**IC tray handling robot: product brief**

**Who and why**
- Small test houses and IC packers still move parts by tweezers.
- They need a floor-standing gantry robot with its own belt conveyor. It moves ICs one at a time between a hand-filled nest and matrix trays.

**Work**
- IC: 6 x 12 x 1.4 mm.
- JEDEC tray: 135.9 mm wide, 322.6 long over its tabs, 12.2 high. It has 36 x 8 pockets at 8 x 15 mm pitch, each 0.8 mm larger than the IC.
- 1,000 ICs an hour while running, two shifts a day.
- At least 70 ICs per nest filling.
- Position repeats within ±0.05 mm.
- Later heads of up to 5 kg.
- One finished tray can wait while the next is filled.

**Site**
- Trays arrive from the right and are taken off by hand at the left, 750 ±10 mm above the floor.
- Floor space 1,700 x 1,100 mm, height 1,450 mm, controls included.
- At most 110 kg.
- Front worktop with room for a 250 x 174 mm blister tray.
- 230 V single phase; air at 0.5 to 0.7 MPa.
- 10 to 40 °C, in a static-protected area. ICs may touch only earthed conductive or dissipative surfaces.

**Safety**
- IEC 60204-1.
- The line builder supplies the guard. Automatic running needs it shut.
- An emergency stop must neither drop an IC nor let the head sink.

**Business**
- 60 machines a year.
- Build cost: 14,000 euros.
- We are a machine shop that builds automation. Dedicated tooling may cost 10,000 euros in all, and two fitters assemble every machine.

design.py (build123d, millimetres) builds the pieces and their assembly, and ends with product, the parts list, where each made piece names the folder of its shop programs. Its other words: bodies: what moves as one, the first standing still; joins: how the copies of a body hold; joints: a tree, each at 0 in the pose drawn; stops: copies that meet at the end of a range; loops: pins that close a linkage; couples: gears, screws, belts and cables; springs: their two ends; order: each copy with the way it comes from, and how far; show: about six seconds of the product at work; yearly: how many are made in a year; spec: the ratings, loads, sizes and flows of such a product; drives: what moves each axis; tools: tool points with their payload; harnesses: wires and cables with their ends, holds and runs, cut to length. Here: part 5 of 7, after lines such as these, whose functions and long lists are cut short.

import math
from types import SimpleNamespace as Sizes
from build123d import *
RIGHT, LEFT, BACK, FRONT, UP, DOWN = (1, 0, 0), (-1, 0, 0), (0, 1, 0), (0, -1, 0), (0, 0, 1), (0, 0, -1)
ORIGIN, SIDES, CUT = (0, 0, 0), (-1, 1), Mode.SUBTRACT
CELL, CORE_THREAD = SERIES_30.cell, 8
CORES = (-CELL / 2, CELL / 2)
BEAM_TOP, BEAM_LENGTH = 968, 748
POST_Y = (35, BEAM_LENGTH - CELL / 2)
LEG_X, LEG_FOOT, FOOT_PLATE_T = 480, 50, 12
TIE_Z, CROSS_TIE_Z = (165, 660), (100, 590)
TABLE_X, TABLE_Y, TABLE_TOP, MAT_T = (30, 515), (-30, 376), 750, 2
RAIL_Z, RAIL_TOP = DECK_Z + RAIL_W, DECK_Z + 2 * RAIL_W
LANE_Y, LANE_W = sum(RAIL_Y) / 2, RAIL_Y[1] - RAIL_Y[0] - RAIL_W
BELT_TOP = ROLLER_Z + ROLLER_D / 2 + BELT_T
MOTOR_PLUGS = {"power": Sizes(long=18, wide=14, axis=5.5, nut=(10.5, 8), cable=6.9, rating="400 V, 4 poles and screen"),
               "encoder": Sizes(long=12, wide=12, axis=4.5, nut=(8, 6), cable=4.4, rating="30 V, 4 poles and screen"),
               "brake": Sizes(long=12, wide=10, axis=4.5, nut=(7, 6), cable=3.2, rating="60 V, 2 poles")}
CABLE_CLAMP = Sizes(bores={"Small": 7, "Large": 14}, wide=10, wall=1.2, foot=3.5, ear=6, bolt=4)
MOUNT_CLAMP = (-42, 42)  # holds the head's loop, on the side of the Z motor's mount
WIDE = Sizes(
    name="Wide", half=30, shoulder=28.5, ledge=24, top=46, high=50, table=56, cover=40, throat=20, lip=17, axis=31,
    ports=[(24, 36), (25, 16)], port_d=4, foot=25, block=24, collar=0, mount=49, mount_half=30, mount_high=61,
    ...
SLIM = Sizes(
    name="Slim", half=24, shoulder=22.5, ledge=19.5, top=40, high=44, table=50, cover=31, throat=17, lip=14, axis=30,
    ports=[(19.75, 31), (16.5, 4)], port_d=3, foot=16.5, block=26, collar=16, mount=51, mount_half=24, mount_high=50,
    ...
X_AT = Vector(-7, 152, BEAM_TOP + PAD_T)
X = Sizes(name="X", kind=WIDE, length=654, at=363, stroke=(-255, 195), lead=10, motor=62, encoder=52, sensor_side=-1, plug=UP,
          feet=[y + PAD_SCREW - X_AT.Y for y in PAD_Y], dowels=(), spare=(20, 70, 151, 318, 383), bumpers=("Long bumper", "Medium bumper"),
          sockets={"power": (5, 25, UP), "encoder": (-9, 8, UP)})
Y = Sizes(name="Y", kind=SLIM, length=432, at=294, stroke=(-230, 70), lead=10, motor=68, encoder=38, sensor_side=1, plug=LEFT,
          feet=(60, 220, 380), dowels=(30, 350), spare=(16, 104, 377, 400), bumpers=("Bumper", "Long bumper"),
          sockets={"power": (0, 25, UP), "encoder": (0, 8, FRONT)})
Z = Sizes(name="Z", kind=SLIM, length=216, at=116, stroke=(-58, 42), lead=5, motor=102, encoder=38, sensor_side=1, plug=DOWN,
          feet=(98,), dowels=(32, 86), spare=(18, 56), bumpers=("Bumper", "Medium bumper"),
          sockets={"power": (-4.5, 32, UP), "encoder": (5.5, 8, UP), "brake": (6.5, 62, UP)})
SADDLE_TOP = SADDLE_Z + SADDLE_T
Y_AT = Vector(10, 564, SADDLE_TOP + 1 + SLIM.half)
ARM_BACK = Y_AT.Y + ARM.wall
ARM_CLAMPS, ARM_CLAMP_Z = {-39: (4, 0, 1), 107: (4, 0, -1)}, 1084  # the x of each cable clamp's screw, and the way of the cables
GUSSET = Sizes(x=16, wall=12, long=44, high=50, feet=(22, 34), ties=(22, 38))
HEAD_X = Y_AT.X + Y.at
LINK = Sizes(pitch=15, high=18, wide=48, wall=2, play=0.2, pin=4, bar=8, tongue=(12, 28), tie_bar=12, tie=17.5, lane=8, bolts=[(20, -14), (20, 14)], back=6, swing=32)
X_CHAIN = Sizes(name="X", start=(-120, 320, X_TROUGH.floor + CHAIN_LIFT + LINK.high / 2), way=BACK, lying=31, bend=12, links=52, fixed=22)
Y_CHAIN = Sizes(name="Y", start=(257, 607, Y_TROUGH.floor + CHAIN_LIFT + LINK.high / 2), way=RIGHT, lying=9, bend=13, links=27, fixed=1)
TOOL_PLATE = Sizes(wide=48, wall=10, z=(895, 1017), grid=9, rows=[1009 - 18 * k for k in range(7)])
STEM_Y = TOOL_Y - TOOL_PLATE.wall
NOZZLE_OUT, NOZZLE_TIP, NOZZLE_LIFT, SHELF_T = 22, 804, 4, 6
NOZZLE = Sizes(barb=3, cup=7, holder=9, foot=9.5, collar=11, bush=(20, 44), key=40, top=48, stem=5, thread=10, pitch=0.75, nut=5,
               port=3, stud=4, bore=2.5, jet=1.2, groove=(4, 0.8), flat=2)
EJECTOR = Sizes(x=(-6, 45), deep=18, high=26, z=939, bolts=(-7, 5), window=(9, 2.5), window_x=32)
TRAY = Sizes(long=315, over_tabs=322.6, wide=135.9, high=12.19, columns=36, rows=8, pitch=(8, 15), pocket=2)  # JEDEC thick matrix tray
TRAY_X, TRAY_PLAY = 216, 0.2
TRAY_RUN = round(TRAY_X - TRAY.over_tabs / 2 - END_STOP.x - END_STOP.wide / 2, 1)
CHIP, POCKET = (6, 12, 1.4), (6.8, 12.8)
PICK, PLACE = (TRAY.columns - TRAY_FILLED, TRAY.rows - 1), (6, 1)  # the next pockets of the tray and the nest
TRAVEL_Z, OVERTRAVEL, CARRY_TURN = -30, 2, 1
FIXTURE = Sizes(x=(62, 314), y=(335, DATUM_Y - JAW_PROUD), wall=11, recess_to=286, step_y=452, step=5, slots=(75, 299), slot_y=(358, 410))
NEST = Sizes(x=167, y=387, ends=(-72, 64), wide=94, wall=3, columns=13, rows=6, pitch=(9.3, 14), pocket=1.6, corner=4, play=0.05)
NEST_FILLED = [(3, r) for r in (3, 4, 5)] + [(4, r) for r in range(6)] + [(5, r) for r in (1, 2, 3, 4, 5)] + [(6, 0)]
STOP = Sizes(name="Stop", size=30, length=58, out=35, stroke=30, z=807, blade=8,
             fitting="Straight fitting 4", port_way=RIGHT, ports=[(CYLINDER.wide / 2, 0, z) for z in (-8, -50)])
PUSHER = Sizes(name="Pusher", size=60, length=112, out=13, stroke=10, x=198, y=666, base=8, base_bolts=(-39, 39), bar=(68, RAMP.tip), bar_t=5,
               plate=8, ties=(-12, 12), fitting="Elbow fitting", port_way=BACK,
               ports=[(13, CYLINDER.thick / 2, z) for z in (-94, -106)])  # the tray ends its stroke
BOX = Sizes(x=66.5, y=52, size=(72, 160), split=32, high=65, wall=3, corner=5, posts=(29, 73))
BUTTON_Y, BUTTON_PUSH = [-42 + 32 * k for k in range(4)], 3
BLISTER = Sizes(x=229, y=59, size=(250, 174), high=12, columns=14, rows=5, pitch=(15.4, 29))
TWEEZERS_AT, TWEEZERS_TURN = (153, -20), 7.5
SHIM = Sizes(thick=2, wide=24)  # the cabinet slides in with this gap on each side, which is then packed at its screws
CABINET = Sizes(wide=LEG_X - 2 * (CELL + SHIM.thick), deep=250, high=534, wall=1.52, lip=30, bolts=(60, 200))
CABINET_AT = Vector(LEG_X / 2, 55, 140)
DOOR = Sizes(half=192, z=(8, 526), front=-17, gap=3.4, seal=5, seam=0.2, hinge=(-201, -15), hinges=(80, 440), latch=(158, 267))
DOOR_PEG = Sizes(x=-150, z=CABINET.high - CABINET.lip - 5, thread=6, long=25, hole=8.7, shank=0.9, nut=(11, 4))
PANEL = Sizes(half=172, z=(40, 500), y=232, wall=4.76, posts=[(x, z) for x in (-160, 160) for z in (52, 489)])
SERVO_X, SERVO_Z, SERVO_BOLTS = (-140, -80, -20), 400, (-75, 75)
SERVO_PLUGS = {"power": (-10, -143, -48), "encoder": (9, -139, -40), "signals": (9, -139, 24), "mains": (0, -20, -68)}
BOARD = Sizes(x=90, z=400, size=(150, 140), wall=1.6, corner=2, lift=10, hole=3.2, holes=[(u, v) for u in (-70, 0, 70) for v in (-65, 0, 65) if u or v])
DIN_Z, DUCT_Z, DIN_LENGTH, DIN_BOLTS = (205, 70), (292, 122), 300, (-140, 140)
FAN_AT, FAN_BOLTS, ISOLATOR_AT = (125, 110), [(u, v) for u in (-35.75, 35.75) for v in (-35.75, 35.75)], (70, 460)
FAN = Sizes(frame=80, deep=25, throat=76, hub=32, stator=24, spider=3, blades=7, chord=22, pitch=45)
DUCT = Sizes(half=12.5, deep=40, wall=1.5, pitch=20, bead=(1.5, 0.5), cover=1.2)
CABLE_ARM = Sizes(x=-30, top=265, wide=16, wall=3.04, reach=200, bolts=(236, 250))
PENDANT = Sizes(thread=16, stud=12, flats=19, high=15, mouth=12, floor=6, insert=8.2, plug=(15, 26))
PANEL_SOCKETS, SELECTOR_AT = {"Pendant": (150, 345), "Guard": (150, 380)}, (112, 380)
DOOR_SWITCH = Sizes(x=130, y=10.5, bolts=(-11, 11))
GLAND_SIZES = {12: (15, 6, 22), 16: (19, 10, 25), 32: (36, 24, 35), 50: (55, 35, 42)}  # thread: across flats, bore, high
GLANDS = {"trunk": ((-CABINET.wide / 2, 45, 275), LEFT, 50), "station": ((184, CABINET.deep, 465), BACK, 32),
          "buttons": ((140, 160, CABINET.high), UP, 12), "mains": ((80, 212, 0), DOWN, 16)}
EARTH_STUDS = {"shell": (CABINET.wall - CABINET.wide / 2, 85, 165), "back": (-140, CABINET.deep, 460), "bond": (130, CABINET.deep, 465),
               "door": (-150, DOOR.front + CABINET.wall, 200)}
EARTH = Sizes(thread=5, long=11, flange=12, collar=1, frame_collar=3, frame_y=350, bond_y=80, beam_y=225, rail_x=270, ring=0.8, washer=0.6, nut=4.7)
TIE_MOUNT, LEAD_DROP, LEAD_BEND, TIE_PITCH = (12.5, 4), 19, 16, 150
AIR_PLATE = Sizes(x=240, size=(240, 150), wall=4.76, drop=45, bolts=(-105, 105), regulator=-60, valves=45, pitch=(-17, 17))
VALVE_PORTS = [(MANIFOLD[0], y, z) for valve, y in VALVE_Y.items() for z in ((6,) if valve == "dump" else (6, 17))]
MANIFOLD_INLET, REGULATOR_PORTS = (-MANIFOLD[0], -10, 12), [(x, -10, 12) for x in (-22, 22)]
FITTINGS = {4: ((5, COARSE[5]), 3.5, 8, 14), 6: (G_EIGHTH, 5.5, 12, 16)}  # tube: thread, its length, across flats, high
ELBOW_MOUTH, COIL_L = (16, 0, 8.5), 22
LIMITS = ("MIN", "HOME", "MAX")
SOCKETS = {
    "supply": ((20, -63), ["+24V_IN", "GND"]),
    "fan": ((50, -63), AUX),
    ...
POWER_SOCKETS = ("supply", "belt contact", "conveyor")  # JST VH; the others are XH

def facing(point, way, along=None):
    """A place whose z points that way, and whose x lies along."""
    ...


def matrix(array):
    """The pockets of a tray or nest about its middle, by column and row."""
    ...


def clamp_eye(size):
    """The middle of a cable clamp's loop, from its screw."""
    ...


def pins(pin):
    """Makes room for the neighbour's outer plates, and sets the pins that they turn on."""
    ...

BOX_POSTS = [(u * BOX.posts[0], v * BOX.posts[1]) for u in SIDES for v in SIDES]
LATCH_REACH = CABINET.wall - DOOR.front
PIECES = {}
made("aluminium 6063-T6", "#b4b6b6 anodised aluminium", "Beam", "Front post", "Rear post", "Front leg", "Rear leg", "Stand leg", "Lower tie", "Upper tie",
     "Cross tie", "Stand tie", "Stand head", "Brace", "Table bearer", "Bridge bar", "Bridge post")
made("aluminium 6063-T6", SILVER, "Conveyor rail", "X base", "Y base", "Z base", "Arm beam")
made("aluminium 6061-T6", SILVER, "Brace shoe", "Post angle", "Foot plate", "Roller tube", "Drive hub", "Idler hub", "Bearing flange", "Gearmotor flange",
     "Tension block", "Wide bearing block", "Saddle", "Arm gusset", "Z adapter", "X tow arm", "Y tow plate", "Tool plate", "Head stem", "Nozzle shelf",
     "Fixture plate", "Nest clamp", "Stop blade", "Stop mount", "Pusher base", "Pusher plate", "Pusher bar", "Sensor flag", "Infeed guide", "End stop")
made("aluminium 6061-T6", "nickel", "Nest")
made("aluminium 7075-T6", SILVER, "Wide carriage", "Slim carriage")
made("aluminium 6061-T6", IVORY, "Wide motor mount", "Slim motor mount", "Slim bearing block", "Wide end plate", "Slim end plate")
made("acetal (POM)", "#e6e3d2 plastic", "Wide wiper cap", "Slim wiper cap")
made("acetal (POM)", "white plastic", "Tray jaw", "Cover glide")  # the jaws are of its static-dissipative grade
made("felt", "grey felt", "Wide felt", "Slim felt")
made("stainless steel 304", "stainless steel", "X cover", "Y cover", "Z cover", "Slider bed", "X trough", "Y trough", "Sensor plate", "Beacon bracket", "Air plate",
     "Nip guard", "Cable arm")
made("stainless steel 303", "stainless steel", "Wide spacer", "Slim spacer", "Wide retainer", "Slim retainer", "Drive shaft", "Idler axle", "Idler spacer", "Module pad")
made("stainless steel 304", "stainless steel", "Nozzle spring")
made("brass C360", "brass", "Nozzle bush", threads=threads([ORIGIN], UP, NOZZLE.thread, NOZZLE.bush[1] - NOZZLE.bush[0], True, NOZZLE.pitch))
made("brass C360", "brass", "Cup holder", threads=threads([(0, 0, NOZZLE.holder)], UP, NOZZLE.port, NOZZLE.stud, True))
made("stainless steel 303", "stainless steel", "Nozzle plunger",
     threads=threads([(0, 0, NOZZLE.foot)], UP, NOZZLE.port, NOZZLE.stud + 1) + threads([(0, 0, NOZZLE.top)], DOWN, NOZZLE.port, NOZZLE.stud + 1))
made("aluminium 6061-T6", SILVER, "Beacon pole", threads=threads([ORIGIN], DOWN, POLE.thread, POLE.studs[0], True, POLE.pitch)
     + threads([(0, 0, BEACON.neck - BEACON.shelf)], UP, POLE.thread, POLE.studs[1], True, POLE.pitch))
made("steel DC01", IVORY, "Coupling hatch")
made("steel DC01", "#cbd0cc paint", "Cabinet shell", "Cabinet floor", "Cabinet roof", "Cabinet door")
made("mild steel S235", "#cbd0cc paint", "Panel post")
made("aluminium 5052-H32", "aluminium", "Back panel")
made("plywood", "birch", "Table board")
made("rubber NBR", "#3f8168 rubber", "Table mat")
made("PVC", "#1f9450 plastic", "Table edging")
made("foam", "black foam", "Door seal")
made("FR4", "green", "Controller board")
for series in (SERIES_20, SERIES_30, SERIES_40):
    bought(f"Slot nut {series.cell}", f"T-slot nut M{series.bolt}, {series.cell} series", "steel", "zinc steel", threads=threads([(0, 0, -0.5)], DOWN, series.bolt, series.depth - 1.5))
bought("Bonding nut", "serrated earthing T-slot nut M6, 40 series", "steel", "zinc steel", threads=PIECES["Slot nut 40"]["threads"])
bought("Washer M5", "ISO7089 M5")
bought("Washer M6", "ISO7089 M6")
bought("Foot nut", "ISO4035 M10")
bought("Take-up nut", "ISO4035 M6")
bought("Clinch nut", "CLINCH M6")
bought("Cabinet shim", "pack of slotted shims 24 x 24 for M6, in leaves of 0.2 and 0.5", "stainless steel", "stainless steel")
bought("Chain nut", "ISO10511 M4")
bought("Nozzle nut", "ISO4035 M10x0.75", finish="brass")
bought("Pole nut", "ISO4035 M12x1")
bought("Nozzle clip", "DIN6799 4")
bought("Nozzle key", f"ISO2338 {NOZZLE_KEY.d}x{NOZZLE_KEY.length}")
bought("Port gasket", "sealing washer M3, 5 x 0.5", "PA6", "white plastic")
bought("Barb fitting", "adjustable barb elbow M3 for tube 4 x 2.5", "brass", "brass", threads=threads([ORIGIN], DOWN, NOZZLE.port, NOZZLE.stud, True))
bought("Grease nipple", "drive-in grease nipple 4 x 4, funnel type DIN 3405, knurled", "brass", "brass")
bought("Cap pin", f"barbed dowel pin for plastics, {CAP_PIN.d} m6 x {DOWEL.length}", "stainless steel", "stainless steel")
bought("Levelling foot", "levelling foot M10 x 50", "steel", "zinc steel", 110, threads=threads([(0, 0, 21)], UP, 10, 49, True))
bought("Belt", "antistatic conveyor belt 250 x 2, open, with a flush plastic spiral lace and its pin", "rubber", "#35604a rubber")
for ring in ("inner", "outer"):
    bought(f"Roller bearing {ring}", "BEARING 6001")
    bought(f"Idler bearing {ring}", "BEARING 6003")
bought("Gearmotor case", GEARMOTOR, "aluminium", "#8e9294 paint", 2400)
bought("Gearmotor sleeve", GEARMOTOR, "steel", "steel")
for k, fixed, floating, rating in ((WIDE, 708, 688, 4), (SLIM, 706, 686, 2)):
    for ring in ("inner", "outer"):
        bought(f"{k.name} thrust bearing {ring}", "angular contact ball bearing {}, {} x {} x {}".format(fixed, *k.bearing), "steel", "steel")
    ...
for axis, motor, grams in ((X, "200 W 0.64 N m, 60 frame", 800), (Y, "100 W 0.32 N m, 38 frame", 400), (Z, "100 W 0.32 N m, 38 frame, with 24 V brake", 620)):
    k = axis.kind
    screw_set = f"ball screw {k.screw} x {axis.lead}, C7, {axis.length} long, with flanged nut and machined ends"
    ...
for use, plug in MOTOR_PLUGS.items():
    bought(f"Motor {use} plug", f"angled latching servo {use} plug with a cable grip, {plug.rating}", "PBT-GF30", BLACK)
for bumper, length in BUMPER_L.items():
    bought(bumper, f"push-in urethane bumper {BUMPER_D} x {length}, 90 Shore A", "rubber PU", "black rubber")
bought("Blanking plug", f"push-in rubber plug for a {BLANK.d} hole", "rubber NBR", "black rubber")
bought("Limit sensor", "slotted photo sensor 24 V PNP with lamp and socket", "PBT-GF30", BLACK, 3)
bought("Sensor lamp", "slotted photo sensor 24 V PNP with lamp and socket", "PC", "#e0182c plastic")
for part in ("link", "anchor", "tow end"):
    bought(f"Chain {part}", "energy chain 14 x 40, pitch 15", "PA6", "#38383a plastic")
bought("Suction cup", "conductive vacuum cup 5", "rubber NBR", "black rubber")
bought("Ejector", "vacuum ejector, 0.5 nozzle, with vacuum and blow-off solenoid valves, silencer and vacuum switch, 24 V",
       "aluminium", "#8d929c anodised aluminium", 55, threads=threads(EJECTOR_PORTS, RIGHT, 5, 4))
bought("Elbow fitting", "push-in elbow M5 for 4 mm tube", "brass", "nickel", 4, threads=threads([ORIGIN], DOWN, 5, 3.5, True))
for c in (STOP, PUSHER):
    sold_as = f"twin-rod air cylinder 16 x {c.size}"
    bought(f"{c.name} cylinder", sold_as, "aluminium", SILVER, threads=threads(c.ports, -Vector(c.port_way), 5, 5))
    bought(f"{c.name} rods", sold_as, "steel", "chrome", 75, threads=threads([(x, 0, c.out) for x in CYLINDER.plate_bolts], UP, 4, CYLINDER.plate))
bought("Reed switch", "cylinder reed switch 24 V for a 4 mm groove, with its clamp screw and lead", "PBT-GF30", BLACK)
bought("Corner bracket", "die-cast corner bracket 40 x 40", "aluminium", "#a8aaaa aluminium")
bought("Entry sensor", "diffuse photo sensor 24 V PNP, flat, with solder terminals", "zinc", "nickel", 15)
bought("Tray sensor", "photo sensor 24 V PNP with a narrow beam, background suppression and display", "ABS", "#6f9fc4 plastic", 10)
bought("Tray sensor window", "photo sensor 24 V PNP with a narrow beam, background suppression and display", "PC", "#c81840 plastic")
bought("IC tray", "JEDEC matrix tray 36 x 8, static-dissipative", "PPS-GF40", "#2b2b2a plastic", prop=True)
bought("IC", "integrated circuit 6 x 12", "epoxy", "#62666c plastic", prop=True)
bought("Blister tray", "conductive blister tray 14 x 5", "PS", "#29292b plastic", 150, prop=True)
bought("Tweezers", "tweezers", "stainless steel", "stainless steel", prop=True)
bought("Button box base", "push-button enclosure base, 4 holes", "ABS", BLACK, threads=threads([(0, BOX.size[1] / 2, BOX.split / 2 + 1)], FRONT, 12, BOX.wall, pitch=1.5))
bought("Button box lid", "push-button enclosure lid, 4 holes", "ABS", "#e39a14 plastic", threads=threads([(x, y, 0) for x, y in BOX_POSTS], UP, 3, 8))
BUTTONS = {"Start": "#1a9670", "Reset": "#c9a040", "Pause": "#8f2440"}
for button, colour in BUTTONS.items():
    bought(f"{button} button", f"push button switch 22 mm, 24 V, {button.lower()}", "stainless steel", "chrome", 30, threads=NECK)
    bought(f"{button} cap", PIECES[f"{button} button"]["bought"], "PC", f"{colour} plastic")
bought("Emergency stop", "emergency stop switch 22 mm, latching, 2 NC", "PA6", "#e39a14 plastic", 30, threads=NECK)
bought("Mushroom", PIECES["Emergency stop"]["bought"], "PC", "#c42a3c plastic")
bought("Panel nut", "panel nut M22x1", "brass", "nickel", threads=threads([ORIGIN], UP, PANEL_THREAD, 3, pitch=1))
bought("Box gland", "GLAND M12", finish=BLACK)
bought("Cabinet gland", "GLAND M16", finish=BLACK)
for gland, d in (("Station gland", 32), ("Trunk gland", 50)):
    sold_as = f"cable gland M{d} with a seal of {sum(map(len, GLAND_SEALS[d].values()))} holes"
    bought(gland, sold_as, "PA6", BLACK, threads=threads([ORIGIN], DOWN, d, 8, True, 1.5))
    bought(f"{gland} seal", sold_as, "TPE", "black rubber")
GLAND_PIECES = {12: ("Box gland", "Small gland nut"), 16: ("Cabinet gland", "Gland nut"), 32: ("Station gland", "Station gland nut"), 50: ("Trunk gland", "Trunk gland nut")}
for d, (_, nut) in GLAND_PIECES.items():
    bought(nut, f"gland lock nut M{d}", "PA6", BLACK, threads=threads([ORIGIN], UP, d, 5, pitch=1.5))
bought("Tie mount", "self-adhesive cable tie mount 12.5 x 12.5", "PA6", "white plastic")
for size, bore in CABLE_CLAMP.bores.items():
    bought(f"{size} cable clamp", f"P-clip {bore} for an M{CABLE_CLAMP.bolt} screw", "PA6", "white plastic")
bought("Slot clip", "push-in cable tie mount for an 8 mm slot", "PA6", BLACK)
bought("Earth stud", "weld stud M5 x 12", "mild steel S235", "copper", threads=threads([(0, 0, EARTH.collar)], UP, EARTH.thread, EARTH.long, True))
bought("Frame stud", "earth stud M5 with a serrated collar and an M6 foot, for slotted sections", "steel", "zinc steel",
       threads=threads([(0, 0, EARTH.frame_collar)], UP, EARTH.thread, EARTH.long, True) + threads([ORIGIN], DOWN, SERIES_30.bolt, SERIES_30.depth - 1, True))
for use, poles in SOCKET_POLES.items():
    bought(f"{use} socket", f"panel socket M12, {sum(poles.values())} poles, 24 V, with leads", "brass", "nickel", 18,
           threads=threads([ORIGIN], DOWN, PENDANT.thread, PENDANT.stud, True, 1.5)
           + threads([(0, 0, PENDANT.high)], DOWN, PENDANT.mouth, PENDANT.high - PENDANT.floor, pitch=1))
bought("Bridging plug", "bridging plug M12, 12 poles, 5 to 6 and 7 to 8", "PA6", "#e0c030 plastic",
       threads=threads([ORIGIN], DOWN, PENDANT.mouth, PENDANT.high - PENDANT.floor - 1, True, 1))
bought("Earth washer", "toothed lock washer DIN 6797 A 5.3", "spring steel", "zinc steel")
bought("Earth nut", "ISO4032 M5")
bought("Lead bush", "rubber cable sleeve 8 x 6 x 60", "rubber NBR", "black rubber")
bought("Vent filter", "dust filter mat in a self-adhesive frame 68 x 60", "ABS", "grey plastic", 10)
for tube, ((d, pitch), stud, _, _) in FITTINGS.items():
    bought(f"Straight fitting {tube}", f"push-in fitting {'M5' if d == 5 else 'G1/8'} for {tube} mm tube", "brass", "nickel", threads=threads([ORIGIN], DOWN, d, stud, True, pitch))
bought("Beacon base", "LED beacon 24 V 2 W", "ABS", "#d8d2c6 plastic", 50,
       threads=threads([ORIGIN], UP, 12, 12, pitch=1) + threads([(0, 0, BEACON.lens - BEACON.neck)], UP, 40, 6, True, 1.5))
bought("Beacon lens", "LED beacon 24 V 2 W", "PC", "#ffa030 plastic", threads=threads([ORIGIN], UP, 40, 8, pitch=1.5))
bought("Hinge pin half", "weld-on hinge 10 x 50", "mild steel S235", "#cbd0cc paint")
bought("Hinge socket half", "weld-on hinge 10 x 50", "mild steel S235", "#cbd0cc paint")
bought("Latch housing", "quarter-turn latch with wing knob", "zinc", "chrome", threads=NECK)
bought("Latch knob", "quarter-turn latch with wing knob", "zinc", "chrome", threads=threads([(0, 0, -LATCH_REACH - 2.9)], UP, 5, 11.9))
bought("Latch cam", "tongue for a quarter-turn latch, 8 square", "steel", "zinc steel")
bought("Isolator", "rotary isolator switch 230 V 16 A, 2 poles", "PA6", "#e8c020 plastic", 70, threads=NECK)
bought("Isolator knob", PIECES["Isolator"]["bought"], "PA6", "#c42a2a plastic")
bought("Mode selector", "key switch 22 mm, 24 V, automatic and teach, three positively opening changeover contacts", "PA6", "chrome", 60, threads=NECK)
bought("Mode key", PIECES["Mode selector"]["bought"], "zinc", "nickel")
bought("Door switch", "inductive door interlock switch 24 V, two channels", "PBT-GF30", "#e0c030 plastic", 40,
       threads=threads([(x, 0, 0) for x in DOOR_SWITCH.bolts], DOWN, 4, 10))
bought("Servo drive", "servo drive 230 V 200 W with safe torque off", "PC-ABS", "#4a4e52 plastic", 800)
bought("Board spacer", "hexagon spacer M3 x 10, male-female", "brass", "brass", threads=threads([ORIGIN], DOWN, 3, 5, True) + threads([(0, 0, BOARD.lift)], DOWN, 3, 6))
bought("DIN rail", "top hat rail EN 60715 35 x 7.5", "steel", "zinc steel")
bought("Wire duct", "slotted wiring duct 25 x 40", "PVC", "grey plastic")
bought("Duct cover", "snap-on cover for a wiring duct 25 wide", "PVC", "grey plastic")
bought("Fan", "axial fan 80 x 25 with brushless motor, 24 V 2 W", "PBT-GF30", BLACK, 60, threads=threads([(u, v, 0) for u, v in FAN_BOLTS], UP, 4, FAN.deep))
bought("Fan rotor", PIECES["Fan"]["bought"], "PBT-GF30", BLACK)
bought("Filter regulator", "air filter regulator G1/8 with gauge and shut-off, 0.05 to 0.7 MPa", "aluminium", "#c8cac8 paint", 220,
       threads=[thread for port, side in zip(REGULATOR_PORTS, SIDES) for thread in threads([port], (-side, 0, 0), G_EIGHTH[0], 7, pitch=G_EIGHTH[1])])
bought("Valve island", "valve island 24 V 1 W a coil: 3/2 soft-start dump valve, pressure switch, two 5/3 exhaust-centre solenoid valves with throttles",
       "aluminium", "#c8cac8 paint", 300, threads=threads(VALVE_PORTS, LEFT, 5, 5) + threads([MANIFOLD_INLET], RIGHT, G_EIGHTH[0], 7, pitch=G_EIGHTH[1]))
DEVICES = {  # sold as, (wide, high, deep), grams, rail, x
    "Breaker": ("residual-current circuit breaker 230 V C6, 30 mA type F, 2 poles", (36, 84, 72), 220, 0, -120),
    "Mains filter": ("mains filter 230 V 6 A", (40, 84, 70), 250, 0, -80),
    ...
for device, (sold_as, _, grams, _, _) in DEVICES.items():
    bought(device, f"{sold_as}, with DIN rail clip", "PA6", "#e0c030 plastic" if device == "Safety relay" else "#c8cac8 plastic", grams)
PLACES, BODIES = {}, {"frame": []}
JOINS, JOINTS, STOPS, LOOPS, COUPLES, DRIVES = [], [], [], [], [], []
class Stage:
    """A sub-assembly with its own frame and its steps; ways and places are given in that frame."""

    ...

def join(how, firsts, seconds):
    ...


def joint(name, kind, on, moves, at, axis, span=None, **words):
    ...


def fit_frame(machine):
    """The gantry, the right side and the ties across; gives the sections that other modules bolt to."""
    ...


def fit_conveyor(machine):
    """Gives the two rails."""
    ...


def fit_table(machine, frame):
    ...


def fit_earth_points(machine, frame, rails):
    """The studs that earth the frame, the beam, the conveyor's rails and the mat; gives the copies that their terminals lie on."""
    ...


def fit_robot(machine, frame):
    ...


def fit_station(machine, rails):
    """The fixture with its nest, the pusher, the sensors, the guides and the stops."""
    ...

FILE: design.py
def fit_cabinet(machine, frame):
    c, d, p, half = CABINET, DOOR, PANEL, CABINET.wide / 2
    cabinet, panel = Stage("cabinet", Pos(CABINET_AT)), Stage("back panel", Pos(CABINET_AT + (0, p.y, 0)))
    shell = cabinet.put("Cabinet shell")
    join("weld", cabinet.put("Cabinet floor", way=DOWN) + cabinet.put("Cabinet roof", facing((0, 0, c.high), DOWN, LEFT))
         + cabinet.stand("Panel post", [(x, c.deep - c.wall, z) for x, z in p.posts], FRONT)
         + cabinet.put("Hinge pin half", *[(*d.hinge, z) for z in d.hinges], way=FRONT), shell)
    cabinet.earth(shell, EARTH_STUDS["shell"], RIGHT)
    for stud in ("back", "bond"):
        cabinet.earth(shell, EARTH_STUDS[stud], BACK)
    join("glue", cabinet.put("Door seal", way=FRONT), shell)
    machine.take(cabinet, FRONT, 320)
    for x, inward in ((0, RIGHT), (LEG_X, LEFT)):
        for tie_section, z in zip(frame.ties[x], TIE_Z):
            spots = [(x + inward[0] * CELL, CABINET_AT.Y + y, z) for y in c.bolts]
            machine.put("Cabinet shim", *[facing(spot, inward, DOWN) for spot in spots], travel=CELL + 5, then=[Vector(inward) * -3 * CELL])
            machine.bolt("Button", 12, tie_section, spots, inward, SHIM.thick + c.wall,
                         travel=60, then=[(0, 0, CABINET_AT.Z + c.high / 2 - z), (0, -c.deep, 0)])

    panel.put("Back panel")
    panel.put("Servo drive", *[(x, 0, SERVO_Z) for x in SERVO_X], way=FRONT)
    panel.screw("Cap", 4, 8, [(x, -4, SERVO_Z + z) for x in SERVO_X for z in SERVO_BOLTS], FRONT)
    corners = [Vector(BOARD.x + u, 0, BOARD.z + v) for u, v in BOARD.holes]
    panel.stand("Board spacer", corners, FRONT)
    panel.stand("Controller board", [(BOARD.x, -BOARD.lift, BOARD.z)], FRONT, RIGHT)
    panel.screw("Button", 3, 6, [corner - (0, BOARD.lift + BOARD.wall, 0) for corner in corners], FRONT)
    for piece, levels, wall in (("DIN rail", DIN_Z, 1), ("Wire duct", DUCT_Z, DUCT.wall)):
        panel.put(piece, *[(0, 0, z) for z in levels], way=FRONT)
        panel.screw("Button", 4, 6, [(x, -wall, z) for x in DIN_BOLTS for z in levels], FRONT)
    for device, (_, _, _, rail, x) in DEVICES.items():
        join("clamp", panel.put(device, (x, 0, DIN_Z[rail]), way=RIGHT, travel=DIN_LENGTH + 30), [f"DIN rail-{rail + 1}"])  # each also unclips to the front
    panel.put("Cable arm", (CABLE_ARM.x, 0, CABLE_ARM.top), way=FRONT)
    panel.screw("Cap", 4, 8, [(CABLE_ARM.x, -CABLE_ARM.wall, z) for z in CABLE_ARM.bolts], FRONT)

    inside = Stage("cabinet", Pos(CABINET_AT))
    inside.steps = machine.steps
    entries = [(spot, way, *GLAND_PIECES[size]) for spot, way, size in GLANDS.values()]
    entries += [((half, *spot), RIGHT, f"{use} socket", "Gland nut") for use, spot in PANEL_SOCKETS.items()]
    for spot, way, entry, nut in entries:
        corner = None if way[2] else UP
        inside.step([copy for piece in (entry, f"{entry} seal") if piece in PIECES for copy in inside.copies(piece, facing(spot, way, corner))], way, 30)
        inside.stand(nut, [Vector(spot) - Vector(way) * c.wall], -Vector(way), corner, travel=60, then=[(-spot[0] / 4, 0, 0), (0, -c.deep, 0)])
    inside.stand("Bridging plug", [(half + PENDANT.high, *PANEL_SOCKETS["Pendant"])], RIGHT)
    inside.take(panel, FRONT, 320)
    inside.screw("Button", 6, 12, [(x, p.y, z) for x, z in p.posts], FRONT)
    inside.put("Door switch", (DOOR_SWITCH.x, DOOR_SWITCH.y, c.high - c.wall), way=DOWN, travel=40, then=[(0, -60, 0)])
    inside.screw("Button", 4, 10, [(DOOR_SWITCH.x + x, DOOR_SWITCH.y, c.high) for x in DOOR_SWITCH.bolts], UP)
    fan = inside.unit("Fan", "Fan rotor", facing((half - c.wall, *FAN_AT), LEFT, BACK), "fan", LEFT, 30)
    joint("fan", "hinge", "frame", "fan", inside.point((half - c.wall - FAN.deep / 2, *FAN_AT)), RIGHT)
    DRIVES.append({"joint": "fan", "by": fan, "rated": 0.003, "peak": 0.006, "speed": 18000, "brake": False})
    inside.screw("Button", 4, 10, [(half, FAN_AT[0] + u, FAN_AT[1] + v) for u, v in FAN_BOLTS], RIGHT)
    for side, z in zip(SIDES, (c.high - FAN_AT[1], FAN_AT[1])):
        join("glue", inside.stand("Vent filter", [(side * half, FAN_AT[0], z)], (side, 0, 0), BACK), shell)
    isolator = inside.unit("Isolator", "Isolator knob", facing((half, *ISOLATOR_AT), RIGHT, UP), "isolator", RIGHT, 70)
    inside.stand("Panel nut", [(half - c.wall, *ISOLATOR_AT)], LEFT, travel=60)
    joint("isolator", "hinge", "frame", "isolator", inside.point((half, *ISOLATOR_AT)), RIGHT, (0, 90), holds_by=isolator)
    selector = inside.unit("Mode selector", "Mode key", facing((half, *SELECTOR_AT), RIGHT, UP), "mode key", RIGHT, 70)
    inside.stand("Panel nut", [(half - c.wall, *SELECTOR_AT)], LEFT, travel=60)
    joint("mode key", "hinge", "frame", "mode key", inside.point((half, *SELECTOR_AT)), RIGHT, (0, 90), holds_by=selector)


def fit_door():
    c, d, door = CABINET, DOOR, Stage("door", Pos(CABINET_AT), "door")
    leaf = door.put("Cabinet door")
    join("weld", door.put("Hinge socket half", *[(*d.hinge, z) for z in d.hinges], way=LEFT), leaf)
    door.earth(leaf, EARTH_STUDS["door"], BACK)
    join("press", door.stand("Clinch nut", [(DOOR_PEG.x, d.front + c.wall, DOOR_PEG.z)], BACK), leaf)
    lock = Vector(d.latch[0], d.front, d.latch[1])
    latch = door.unit("Latch housing", "Latch knob", facing(lock, FRONT, RIGHT), "latch", FRONT)
    door.stand("Panel nut", [lock + (0, c.wall, 0)], BACK)
    door.put("Latch cam", facing(lock, FRONT, RIGHT), way=BACK, body="latch")
    door.screw("Button", 5, 10, [lock + (0, LATCH_REACH + 3, 0)], BACK, "latch")
    joint("latch", "hinge", "door", "latch", door.point(lock), FRONT, (0, 90), holds_by=latch)
    joint("door", "hinge", "frame", "door", door.point((*d.hinge, d.hinges[0])), DOWN, (0, 100), after={"latch": 90}, holds_by="hand", lifts_off=True)
    return door


def fit_air_plate(machine, frame):
    air, a = Stage("air plate", facing((AIR_PLATE.x, BEAM_LENGTH, CROSS_TIE_Z[1] - AIR_PLATE.drop), BACK, LEFT)), AIR_PLATE
    air.put("Air plate")
    for piece, x in (("Filter regulator", a.regulator), ("Valve island", a.valves)):
        air.put(piece, (x, 0, a.wall))
        air.screw("Cap", 4, 12, [(x + u, 0, a.wall + 8) for u in a.pitch], UP)
    island = Vector(a.valves, 0, a.wall)
    air.stand("Straight fitting 4", [island + port for port in VALVE_PORTS], RIGHT)
    for port, side in zip(REGULATOR_PORTS, SIDES):
        air.stand("Straight fitting 6", [Vector(a.regulator, 0, a.wall) + port], (side, 0, 0), travel=8, then=[(0, -80, 0)])
    air.stand("Straight fitting 6", [island + MANIFOLD_INLET], LEFT, travel=8, then=[(0, -80, 0)])
    machine.take(air, BACK)
    machine.bolt("Button", 12, frame.rear_tie, [air.point((u, a.drop + v, 0)) for u in a.bolts for v in CORES], BACK, a.wall)


def fit_button_box(machine):
    box, lid = (Stage(name, Pos(BOX.x, BOX.y, TABLE_TOP)) for name in ("button box", "button box lid"))
    lid.put("Button box lid", (0, 0, BOX.split))
    for y, (fixed, moving) in zip(BUTTON_Y, [(f"{b} button", f"{b} cap") for b in BUTTONS] + [("Emergency stop", "Mushroom")]):
        parts = lid.unit(fixed, moving, (0, y, BOX.high), fixed.lower())
        joint(fixed.lower(), "slide", "frame", fixed.lower(), box.point((0, y, BOX.high)), DOWN, (0, BUTTON_PUSH), holds_by=parts)
    lid.stand("Panel nut", [(0, y, BOX.high - BOX.wall) for y in BUTTON_Y], DOWN, RIGHT, 50)
    base = box.put("Button box base")
    box.stand("Box gland", [(0, BOX.size[1] / 2, BOX.split / 2 + 1)], BACK)
    box.take(lid)
    box.screw("Cap", 3, 12, [(x, y, BOX.split - 6) for x, y in BOX_POSTS], DOWN)
    machine.take(box)
    join("rests", base, ["Table mat-1"])


def nest_pocket(column, row):
    return Vector(NEST.x, NEST.y, RAIL_TOP + FIXTURE.wall - NEST.pocket) + matrix(NEST)[column, row]


def tray_pocket(column, row):
    return Vector(TRAY_X, LANE_Y, BELT_TOP + TRAY.high - TRAY.pocket) + matrix(TRAY)[column, row]


def touch(pocket):
    """The Z axis' travel at which the cup meets the IC in that pocket."""
    return round(NOZZLE_TIP - pocket.Z - CHIP[2], 2)


def lay_work(machine):
    """The trays, the ICs and the tweezers."""
    start, end = tray_pocket(*PICK), nest_pocket(*PLACE)
    lift = touch(start) - TRAVEL_Z
    tray = machine.put("IC tray", (TRAY_X, LANE_Y, BELT_TOP), travel=25, then=[(TRAY_RUN, 0, 0)], body="tray")
    # The tray lies on the belt, which carries it along by friction; the pusher also shifts it across by its play
    joint("tray", "slide", "frame", "tray", (TRAY_X, LANE_Y, BELT_TOP), LEFT, (0, TRAY_RUN), loose=True,
          after={"pusher": PUSHER.stroke, "stop": STOP.stroke, "picked IC.slide": lift})
    join("rests", machine.put("IC", *[tray_pocket(*pocket) for pocket in matrix(TRAY) if pocket[0] >= PICK[0] and pocket != PICK], travel=10, body="tray"), tray)
    machine.put("IC", start, travel=10, body="picked IC")
    centre = (start + end) / 2 + Vector(UP).cross(end - start) / 2 / math.tan(math.radians(CARRY_TURN / 2))
    joint("picked IC", "turn-slide", "frame", "picked IC", centre, UP, range={"slide": [0, lift], "turn": [0, CARRY_TURN]}, loose=True,
          after={"picked IC.slide": lift})
    join("rests", machine.put("IC", *[nest_pocket(*pocket) for pocket in NEST_FILLED], travel=10), ["Nest-1"])
    blister = machine.put("Blister tray", (BLISTER.x, BLISTER.y, TABLE_TOP))
    join("rests", blister, ["Table mat-1"])
    join("rests", machine.put("Tweezers", Location((*TWEEZERS_AT, TABLE_TOP + BLISTER.high), TWEEZERS_TURN)), blister)


MACHINE = Stage("machine")
FRAME = fit_frame(MACHINE)
RAILS = fit_conveyor(MACHINE)
fit_cabinet(MACHINE, FRAME)
DOOR_LEAF = fit_door()
fit_air_plate(MACHINE, FRAME)
fit_table(MACHINE, FRAME)
EARTH_POINTS = fit_earth_points(MACHINE, FRAME, RAILS)
fit_station(MACHINE, RAILS)
fit_robot(MACHINE, FRAME)
fit_button_box(MACHINE)


# ---------------------------------------------------------------- Wiring and air tubes
# Supplies: mains 230 V 6 A by cord, isolator, residual-current breaker and filter; 24 V 6 A from the power supply, fused and shared out on the
# controller board, with its 0 V earthed and every input and output switched on the plus side; air at 0.5 MPa from the filter regulator.
# Load                              Fed or read by                                        Harness
# X motor 200 W, encoder            servo drive 1, behind the contactor                   Robot: trunk
# Y motor 100 W, encoder            servo drive 2, behind the contactor                   Robot: trunk and X chain
# Z motor 100 W, encoder, brake     servo drive 3; brake behind the safety relay          Robot: trunk and both chains
# nine limit and home sensors       controller inputs                                     Robot, beside each motor's cables
# ejector: two valves, switch       controller, ahead of the safety relay                 Robot: both chains and a loop to the head
# pusher, stop                      5/3 valves, behind the dump valve                     Cylinders
# valve island                      controller outputs, behind the safety relay           Station
# gear motor 24 V 25 W              its own fuse and contact of the safety relay          Station, Safety
# reed and pressure switches        controller inputs                                     Station
# three tray sensors, beacon        controller inputs and output                          Station
# start, reset, pause               controller inputs; reset also arms the safety relay   Buttons
# emergency stop                    safety relay, which drops the contactor and torque    Buttons, Safety
# door switch                       safety relay, in series with the emergency stop       Door switch, Safety
# teaching pendant, plugged in      RS-485 and 24 V; its stop button in the same series   Pendant, Safety
# key switch at automatic           ends both stop loops through the line's guard         Mode, Guard
# key switch at teach               ends them through the pendant's enabling switch       Mode, Pendant
# key switch, third contact         controller input; without it axes jog at 50 mm/s      Mode
# fan 24 V 2 W                      controller                                            Fan
# cabinet, door, frame, beam, mat   earth terminals                                       Mains, Earth, Robot
# nozzle, fixture, conveyor         bonding leads, which drain static charge              Robot, Station
HARNESSES = []
CORE_COLOURS = ("white", "brown", "green", "yellow", "grey", "pink", "blue", "red", "black", "violet", "grey-pink")  # DIN 47100
SENSOR_COLOURS, MOTOR_COLOURS, MAINS_COLOURS = ("brown", "blue", "black"), ("red", "white", "black", "green-yellow"), ("brown", "blue", "green-yellow")
MOTOR_CABLE, ENCODER_CABLE, BRAKE_CABLE = zip(("4x0.75 screened robot cable", "4x0.14 screened robot cable", "2x0.14 robot cable"),
                                              (plug.cable for plug in MOTOR_PLUGS.values()))
SENSOR_CABLE, TUBE_4, TUBE_6, WRAP = ("3x0.09 robot cable", 2.7), ("white PU hose 4x2.5", 4), ("blue PU hose 6x4", 6), "grey sleeve"
DUCT_Y, RISER_X, WALL_X, SLACK = PANEL.y - 20, 163, CABINET.wide / 2 - CABINET.wall, 1.01
PLUG_LENGTHS = {"ferrule": 5, "screw": 2, "ring": 11, "pluggable": 10, "Micro-Fit": 8, "XH": 10, "VH": 17, "JST": 2.2}


def place_of(copy):
    piece, number = copy.rsplit("-", 1)
    return Stage(copy, PLACES[piece][int(number) - 1])


def stage_on(owner):
    """Fits further pieces to the machine, on the body of that copy."""
    stage = Stage(owner, body=next(body for body, names in BODIES.items() if owner in names))
    stage.steps = MACHINE.steps
    return stage


def listed(point):
    return [round(v, 2) + 0.0 for v in Vector(point)]


def in_cabinet(*points):
    return [CABINET_AT + point for point in points]


class Harness:
    """A tree of runs between ends and holds, with the wires, cables and tubes that lie in it."""

    def __init__(self, name, **words):
        self.ends, self.holds, self.runs, self.wires, self.cables = {}, {}, [], [], []
        HARNESSES.append({"name": name, **words, **vars(self)})
        self.mouths = {}  # where runs may leave each end and hold, and which way

    def end(self, name, copy, by, at, out, row=None, **words):
        """A plug, terminal or lead, in the frame of that copy."""
        own = place_of(copy)
        self.ends[name] = {"on": copy, "by": by, "at": listed(own.point(at)), "out": own.way(out), **({"row": own.way(row)} if row else {}), **words}
        self.mouths[name] = [(own.point(Vector(at) + Vector(out) * PLUG_LENGTHS.get(by.split()[0], 0)), Vector(own.way(out)))]
        return name

    def socket(self, name, **words):
        self.ends[name] = {"board": "Controller board-1", "ref": f"J{list(SOCKETS).index(name) + 1}", "keyed": "marked sleeve", **words}
        self.mouths[name] = [(place_of("Controller board-1").point((*SOCKETS[name][0], BOARD.wall + PLUG_LENGTHS["VH" if name in POWER_SOCKETS else "XH"])), Vector(FRONT))]
        return name

    def terminals(self, device, side, by="ferrule", depth=PANEL.y - DUCT_Y, row=RIGHT):
        """On the top (1) or the underside (-1) of a device on a rail."""
        at = (0, -depth, side * DEVICES[device][1][1] / 2)
        return self.end(f"{device} {'top' if side > 0 else 'foot'}", f"{device}-1", by, at, (0, 0, side), row, pitch=5)

    def fitting(self, name, copy):
        if "Elbow" in copy:
            return self.end(name, copy, "fitting", ELBOW_MOUTH, RIGHT)
        return self.end(name, copy, "fitting", (0, 0, FITTINGS[6 if "6-" in copy else 4][3]), UP)

    def motor_plug(self, axis, use):
        """Where the cable leaves a plug that it is sold with."""
        p, copy = MOTOR_PLUGS[use], axis.plugs[use]
        return self.end(f"{axis.name} motor {use}", copy, "mould", (p.long / 2 + p.nut[1], 0, p.axis), RIGHT, on=f"{axis.name} motor case-1", drawn=copy)

    def stud(self, name, out=RIGHT):
        """A ring terminal on one of the cabinet's earth studs."""
        return self.end(name, f"Earth stud-{list(EARTH_STUDS).index(name) + 1}", "ring M5", (0, 0, EARTH.collar), out, UP)

    def outside(self, name, at, out):
        self.ends[name], self.mouths[name] = {"by": "open", "at": listed(at), "out": list(out)}, [(Vector(at), Vector(out))]
        return name

    def fork(self, at, along, **held):
        name, along = f"h{len(self.holds) + 1}", Vector(along).normalized()
        self.holds[name] = {**held, "at": listed(at), "along": listed(along)}
        self.mouths[name] = [(Vector(at), along * side) for side in SIDES]
        return name

    def tie(self, mount, d, **words):
        """Ties a bundle of that size to a mount."""
        own = place_of(mount)
        return self.fork(own.point((0, 0, TIE_MOUNT[1] + d / 2)), own.way(RIGHT), tie=mount, **words)

    def ties(self, owner, points, way, along, d, slot=False):
        """The same, on new mounts at points of owner."""
        return [self.tie(stage_on(owner).mount(owner, point, way, along, slot), d) for point in points]

    def clamp(self, owner, size, point, way, along):
        """Screws a cable clamp to a thread of owner."""
        stage = stage_on(owner)
        own = place_of(*stage.stand(f"{size} cable clamp", [point], way, along, 15))
        stage.screw("Button", CABLE_CLAMP.bolt, 10, [own.point((0, 0, CABLE_CLAMP.foot))], way)
        return self.fork(own.point(clamp_eye(size)), along, by=own.name)

    def gland(self, copy):
        own, high = place_of(copy), next(GLAND_SIZES[d][2] for d, (piece, _) in GLAND_PIECES.items() if piece in copy)
        seal = copy.replace("-", " seal-")
        return self.fork(own.point((0, 0, high - 4)), own.way(UP), by=seal if seal in BODIES["frame"] else copy)

    def length(self, start, points, end):
        """The cut length of a fair curve from one end or hold to the next; a straight run is pulled straight."""
        def mouth(name, toward):
            return min(self.mouths[name], key=lambda pair: (pair[0] + pair[1] - toward).length)

        (a, out), (b, back) = mouth(start, [*points, self.mouths[end][0][0]][0]), mouth(end, [self.mouths[start][0][0], *points][-1])
        fair = Edge.make_spline([a, *points, b], [out, -back]).length
        return round(fair if math.isclose(fair, (b - a).length, abs_tol=0.01) else SLACK * fair)

    def run(self, *via, **words):
        """Ends and holds in turn, with the points between them; a number is a length that differs from the fair one."""
        way, between = [via[0]], []
        for item in via[1:]:
            if isinstance(item, str):
                given, points = [v for v in between if isinstance(v, int)], [Vector(v) for v in between if not isinstance(v, int)]
                way += [*(given or [0 if "dressed" in words else self.length(way[-1], points, item)]), *map(listed, points), item]
                between = []
            else:
                between.append(item)
        self.runs.append({"via": way, **words})

    def cable(self, kind, start, end, nets=(), colours=CORE_COLOURS, amps=0.05, first=1):
        """Its cores take the pins from first on at its start, and from 1 on at its end; the last of a screened cable is its screen's drain wire."""
        colours = (*colours[:len(nets) - 1], "bare") if "screened" in kind[0] else colours
        cores = [[net, str(first + n), str(1 + n), colour, 0 if net == "PE" or colour == "bare" else amps] for n, (net, colour) in enumerate(zip(nets, colours))]
        self.cables.append({"kind": kind[0], "d": kind[1], "from": start, "to": end, **({"cores": cores} if cores else {})})

    def lead(self, kind, socket, pins, end, colours=SENSOR_COLOURS, amps=0.05):
        """A cable from the first to the last of those pins of a socket."""
        self.cable(kind, socket, end, SOCKETS[socket][1][pins[0] - 1:pins[1]], colours, amps, pins[0])


def wire_mains():
    cord = Harness("Mains cord")
    x, y, _ = CABINET_AT + GLANDS["mains"][0]
    ends = cord.outside("wall", (x, 900, 5), FRONT), cord.terminals("Mains terminals", -1)
    cord.run(ends[0], (x, y + 90, 5), (x, y + 15, 40), cord.gland("Cabinet gland-1"), ends[1])
    cord.cable(("3x1.5 mains cable", 8), *ends, ("L", "N", "PE"), MAINS_COLOURS, 3)

    h = Harness("Mains")
    terminals, supply = h.terminals("Mains terminals", 1), h.terminals("Power supply", -1)
    breaker, mains_filter, contactor = ([h.terminals(device, side) for side in SIDES] for device in ("Breaker", "Mains filter", "Contactor"))
    drives = [h.end(f"drive {n}", f"Servo drive-{n}", "ferrule", SERVO_PLUGS["mains"], DOWN, RIGHT, pitch=5) for n in (1, 2, 3)]
    isolator = h.end("isolator", "Isolator-1", "ferrule", (-10.5, 0, -35), LEFT, UP, pitch=7)
    shell, door, zero_volts = h.stud("shell"), h.stud("door"), h.terminals("Power supply", 1)
    riser, = h.ties("Back panel-1", in_cabinet((RISER_X, PANEL.y, 230)), FRONT, UP, 9)
    bond, hinge = h.ties("Cabinet shell-1", in_cabinet(*[(-WALL_X, y, DUCT_Z[1]) for y in (140, 60)]), RIGHT, FRONT, 5)
    rows = [zero_volts, contactor[1], mains_filter[1], breaker[1], *drives], [supply, terminals, contactor[0], mains_filter[0], breaker[0]]
    for number, (z, ends) in enumerate(zip(DUCT_Z, rows), 1):
        duct, forks = {"in": f"Wire duct-{number}", "dressed": True}, {}
        for end in ends:
            slot = DUCT.pitch * round((h.ends[end]["at"][0] - CABINET_AT.X) / DUCT.pitch)
            x = max(slot, DEVICES["Breaker"][-1]) + 14
            forks[x] = forks.get(x) or h.fork(*in_cabinet((x, DUCT_Y, z)), LEFT)
            h.run(forks[x], *in_cabinet((slot, DUCT_Y, z)), end, dressed=True)
        h.run(riser, *in_cabinet((RISER_X, DUCT_Y, z)), forks[max(forks)], dressed=True)
        h.run(*[forks[x] for x in sorted(forks)], **duct)
    h.run(forks[min(forks)], *in_cabinet((-200, DUCT_Y, z)), bond, dressed=True)
    h.run(bond, shell)
    h.run(bond, hinge, 190, *in_cabinet((-165, 25, 105), (-148, 5, 140)), door)
    h.run(riser, *in_cabinet((180, 195, 275)), *h.ties("Cabinet shell-1", in_cabinet((WALL_X, 123, 317)), LEFT, (0, -1, 1), 8), isolator, cover="sleeve")

    stages = [("", terminals, 1, isolator), ("1", isolator, 3, breaker[0]), ("2", breaker[1], 1, mains_filter[1]), ("3", mains_filter[0], 1, contactor[0]),
              ("3", contactor[0], 1, supply), *(("4", start, 1, end) for start, end in zip([contactor[1], *drives[:0:-1]], drives[::-1]))]
    for stage, start, first, end in stages:
        h.wires += [[pole + stage, f"{start}.{first + n}", f"{end}.{1 + n}", f"1 mm2 {MAINS_COLOURS[n]}", 3] for n, pole in enumerate("LN")]
    earthed = [f"{end}.3" for end in (mains_filter[0], supply, *drives)] + [f"{shell}.1", f"{door}.1"]
    h.wires += [["PE", f"{terminals}.{pin}", end, "1.5 mm2 green-yellow flex"] for pin, end in enumerate(earthed, 3)]
    h.wires.append(["GND>PE", f"{zero_volts}.1", f"{terminals}.{3 + len(earthed)}", "1.5 mm2 green-yellow flex"])  # IEC 60204-1, 9.4.3.1


def close_ducts():
    covers = MACHINE.put("Duct cover", *in_cabinet(*[(0, PANEL.y - DUCT.deep, z) for z in DUCT_Z]), way=FRONT, travel=CABINET.deep)
    join("snap", covers, ["Wire duct-1", "Wire duct-2"])


def wire_earth():
    h = Harness("Earth")
    back = h.stud("back", LEFT)
    for name, collar, wire in (("frame", EARTH.frame_collar, "4 mm2 green-yellow flex"), ("mat", EARTH.nut, "0.75 mm2 black flex")):
        h.run(back, h.end(name, getattr(EARTH_POINTS, name), "ring M5", (0, 0, collar), RIGHT, UP))
        h.wires.append(["PE", f"{back}.1", f"{name}.1", wire])

def wire_controller():
    """The controller's connections inside the cabinet."""
    h = Harness("24 V")
    supply = h.terminals("Power supply", 1, depth=65)
    h.run(h.socket("supply"), supply, cover="twisted")
    h.wires += [[net, f"{supply}.{n}", f"supply.{n}", f"0.75 mm2 {colour}", 4.5] for n, (net, colour) in enumerate(zip(SOCKETS["supply"][1], ("red", "black")), 1)]

    h = Harness("Safety")
    contactor, relay = h.terminals("Contactor", 1, depth=55), h.terminals("Safety relay", 1, "pluggable 3.81 13", 56, FRONT)
    fork = h.fork(*in_cabinet((58, 172, 310)), DOWN)
    h.run(h.socket("safety"), fork, relay)
    h.run(h.socket("belt contact"), fork, contactor)
    pins = [f"{contactor}.{n}" for n in range(1, 5)] + [f"{relay}.{n}" for n in range(1, 12)]
    h.wires += [[net, f"safety.{n}", pin, "AWG22 blue", 0.5] for n, (net, pin) in enumerate(zip(SOCKETS["safety"][1], pins), 1)]
    h.wires += [[net, f"belt contact.{n}", f"{relay}.{11 + n}", "0.5 mm2 red", 1.5] for n, net in enumerate(SOCKETS["belt contact"][1], 1)]

    h, roof = Harness("Drive signals"), CABINET.high - CABINET.wall
    ties = h.ties("Cabinet roof-1", in_cabinet(*[(x + 52, 42, roof) for x in SERVO_X]), DOWN, RIGHT, 11)
    ties += h.ties("Cabinet roof-1", in_cabinet((75, 100, roof)), DOWN, BACK, 13)
    h.run(*ties)
    for number, (name, tie) in enumerate(zip("XYZ", ties), 1):
        drive = h.end(f"drive {number}", f"Servo drive-{number}", "Micro-Fit 2x6", SERVO_PLUGS["signals"], FRONT, UP, keyed="marked sleeve")
        h.run(drive, tie)
        h.run(ties[-1], h.socket(f"{name} drive"))
        h.lead(("10x0.14 screened twisted-pair cable", 5.9), f"{name} drive", (1, 11), drive, CORE_COLOURS)

    h = Harness("Door switch")
    switch = h.end("switch", "Door switch-1", "lead", (0, 7, -32), BACK)
    h.run(switch, *h.ties("Cabinet roof-1", in_cabinet((160, 100, roof)), DOWN, BACK, 5), h.socket("door"))
    h.lead(("6x0.14 cable", 4.5), "door", (1, 6), switch, CORE_COLOURS)

    h = Harness("Fan")
    motor = h.end("motor", "Fan-1", "lead", (25, -40, 12), FRONT)
    h.run(motor, *h.ties("Cabinet shell-1", in_cabinet((WALL_X, 150, 252)), LEFT, UP, 4), *in_cabinet((180, 152, 300)), h.socket("fan"))
    h.lead(("2x0.14 cable", 3.2), "fan", (1, 2), motor, amps=0.1)

    for use, poles in zip(PANEL_SOCKETS, (range(1, 12), (1, 2, 3, 5, 6, 7, 8))):  # M12, A-coded: +24 V on 1, 0 V on 3, data on 2 and 4
        h, name = Harness(use), use.lower()
        h.run(h.end("socket", f"{use} socket-1", "lead", (0, 0, -PENDANT.stud), DOWN), h.socket(name), cover="twisted")
        h.wires += [[net, f"{name}.{n}", f"socket.{pole}", f"AWG26 {CORE_COLOURS[pole - 1]}", 0.2] for n, (net, pole) in enumerate(zip(SOCKETS[name][1], poles), 1)]

    h = Harness("Mode")
    h.run(h.end("selector", "Mode selector-1", "screw", (0, 0, -38), DOWN, RIGHT, pitch=2.2), h.socket("mode"), cover="twisted")
    h.wires += [[net, f"mode.{n}", f"selector.{n}", f"AWG24 {CORE_COLOURS[n - 1]}", 0.05] for n, net in enumerate(SOCKETS["mode"][1], 1)]


def wire_axis(h, axis, number):
    """The cables of a motor and its three sensors; gives their fork in the cabinet, the motor's plugs and the first tie of the sensors' leads."""
    n, x = axis.name, SERVO_X[number - 1]
    fork = h.fork(*in_cabinet((x - 48, *GLANDS["trunk"][0][1:])), RIGHT)
    motor = {use: h.motor_plug(axis, use) for use in axis.sockets}
    for use, plug, kind, nets, colours, amps in (
            ("power", "pluggable 5.08 5", MOTOR_CABLE, [f"{n}_U", f"{n}_V", f"{n}_W", "PE", "PE"], MOTOR_COLOURS, 1.5 if axis is X else 1),
            ("encoder", "Micro-Fit 2x3", ENCODER_CABLE, [*(f"{n}_{net}" for net in ("5V", "0V", "DATA_P", "DATA_N")), "PE"], CORE_COLOURS, 0.1)):
        drive = h.end(f"{n} {use}", f"Servo drive-{number}", plug, SERVO_PLUGS[use], FRONT, UP, fitted_in_place=True, keyed="marked sleeve")
        h.run(fork, *([126, *in_cabinet((x - 10, 40, 293), (x - 5, 44, 333))] if use == "power" else []), drive)
        h.cable(kind, motor[use], drive, nets, colours, amps)
    ties = [h.tie(mount, d, after=mount) for mount, d in zip(axis.mounts, (6, 5, 3, 3, 3))]
    for count, nearest in enumerate((0, 1, -1)):
        sensor = h.end(f"{n} {LIMITS[count].lower()}", f"Limit sensor-{3 * number - 2 + count}", "JST ZH 3", (-3.5, 0, 7), LEFT, BACK,
                       keyed="marked sleeve", after=axis.mounts[nearest])
        h.run(ties[nearest], sensor)
        h.lead(SENSOR_CABLE, h.socket(f"{n} sensors", fitted_in_place=True), (3 * count + 1, 3 * count + 3), sensor)
    h.run(*ties)
    return fork, motor, ties[0]


def through_chain(h, number, lane):
    """A run in an energy chain, tied to both its end pieces; gives the two ties."""
    ends = [place_of(f"Chain {end}-{number}") for end in ("anchor", "tow end")]
    ties = [h.fork(end.point((-LINK.tie, lane, 0.6)), end.way(RIGHT), tie=end.name) for end in ends]
    h.run(ties[0], round((X_CHAIN, Y_CHAIN)[number - 1].links * LINK.pitch + 2 * LINK.tie), ties[1], chain=True)
    return ties


def wire_robot():
    h = Harness("Robot")
    forks, motors, sensors = zip(*(wire_axis(h, axis, number) for number, axis in enumerate((X, Y, Z), 1)))
    gland, board = h.gland("Trunk gland-1"), h.fork(*in_cabinet((20, 150, 335)), (0, 4, 3))
    rest, = h.ties("Cable arm-1", in_cabinet((CABLE_ARM.x, GLANDS["trunk"][0][1], CABLE_ARM.top)), UP, RIGHT, 12)
    h.run(gland, *forks, rest, *in_cabinet((8, 70, 284)), board)
    for name in "XYZ":
        h.run(board, f"{name} sensors")

    post = h.ties("Front post-1", [(-CELL, POST_Y[0], z) for z in range(500, 900, 120)], LEFT, UP, 20, slot=True)
    top, = h.ties("Beam-1", [(-CELL, 115, BEAM_TOP - CELL / 2)], LEFT, BACK, 20, slot=True)
    trough = h.fork((X_CHAIN.start[0], 245, 947), BACK)
    h.run(gland, *post, top, trough, cover=WRAP)
    mount, = h.ties("Wide motor mount-1", [(-21, 103, X_AT.Z + WIDE.mount_high)], UP, (3, -4, 0), 11)
    h.run(top, (-53, 143, 957), (-74, 160, 978), (-82, 156, 1012), (-58, 138, 1040), mount, cover=WRAP)
    h.run(motors[0]["power"], mount)
    h.run(motors[0]["encoder"], mount)
    h.run(top, (-47, 175, 972), sensors[0])

    fixed, moving = through_chain(h, 1, LINK.lane)
    h.run(trough, fixed)
    h.run(moving, 166, (-119, 602, 1068), (-88, 588, 1080), (-65, 564, 1092), (-72, 540, 1091), motors[1]["power"])
    h.run(moving, motors[1]["encoder"])
    h.run(moving, (-110, 590, 1050), *h.ties("Slim motor mount-1", [(-60, 548, Y_AT.Z - SLIM.mount_half)], DOWN, FRONT, 6),
          (-64, 520, 1035), (-56, 505, 1043), *h.ties("Saddle-1", [(-41, 502, SADDLE_TOP)], UP, RIGHT, 6),
          (0, 502, 1045), (28, 506, 1042), (40, 520, 1033), (45, 542, 1033), sensors[1])

    fixed, moving = through_chain(h, 1, -LINK.lane)
    arm, slide = through_chain(h, 2, LINK.lane)
    h.run(trough, fixed)
    behind = [h.clamp("Arm beam-1", "Large", (x, ARM_BACK, ARM_CLAMP_Z), BACK, along) for x, along in ARM_CLAMPS.items()]
    h.run(moving, 105, (-110, 614, 1063), (-95, 592, 1064), (-60, 585, 1067), behind[0])
    h.run(behind[0], (GUSSET.x, 598, 1086), behind[1], (195, 608, 1035), arm, cover="braid")
    fork = h.fork((252, 560, 1156), FRONT)
    h.run(slide, fork, (271, 520, 1174), motors[2]["power"])
    h.run(fork, 149, (280, 530, 1184), (306, 516, 1228), motors[2]["encoder"])
    h.run(fork, (292, 524, 1166), motors[2]["brake"])
    h.run(fork, (273, 510, 1135), sensors[2])
    upper = h.clamp("Slim motor mount-2", "Small", place_of("Slim motor mount-2").point((SLIM.mount_half, *MOUNT_CLAMP)), LEFT, FRONT)
    lower = h.clamp("Tool plate-1", "Small", (HEAD_X - TOOL_PLATE.grid, STEM_Y, TOOL_PLATE.rows[1]), FRONT, UP)
    h.run(fork, upper)
    h.run(upper, 225, (272, 408, 1124), (278, 404, 1062), lower)
    switch, ejector = h.end("ejector valves", "Ejector-1", "JST ZH 5", (2, -4, EJECTOR.high / 2), UP, RIGHT), h.fitting("ejector", "Elbow fitting-3")
    h.run(switch, lower, ejector)
    h.lead(("5x0.09 robot cable", 3.6), "Z sensors", (10, 14), switch, CORE_COLOURS, 0.1)
    h.lead(BRAKE_CABLE, "Z sensors", (15, 16), motors[2]["brake"], amps=0.3)

    valve = h.fitting("valve", "Straight fitting 4-1")
    h.run(valve, *h.ties("Air plate-1", [(125, BEAM_LENGTH + AIR_PLATE.wall, 521)], BACK, LEFT, 4), (80, 740, 522), (36, 713, 531),
          *h.ties("Rear post-1", [(0, BEAM_LENGTH - CELL, 557)], FRONT, (-1, 0, 1), 4), (-36, 690, 615),
          *h.ties("Upper tie-1", [(-CELL, y, TIE_Z[1]) for y in range(640, 100, -130)], LEFT, FRONT, 4, slot=True), post[2])
    h.cable(TUBE_4, valve, ejector)

    bond = [h.end(name, stud, "ring M5", (0, 0, EARTH.frame_collar), RIGHT, UP) for name, stud in zip(("frame", "beam"), EARTH_POINTS.bond)]
    h.run(bond[0], post[2])
    h.run(top, bond[1])
    lug = h.end("nozzle", "Nozzle shelf-1", f"ring M{NOZZLE.thread}", (0, -NOZZLE_OUT, 0), LEFT, UP, on="Nozzle bush-1")
    h.run(lower, (HEAD_X - 22, 440, 962), (HEAD_X - 21, 443, 945), (HEAD_X - 21, 443, 870), (HEAD_X - 25, 430, 843), lug, dressed=True)
    h.wires += [["PE", "frame.1", "beam.1", "2.5 mm2 green-yellow flex"], ["PE", "beam.1", "nozzle.1", "0.5 mm2 green-yellow flex"]]
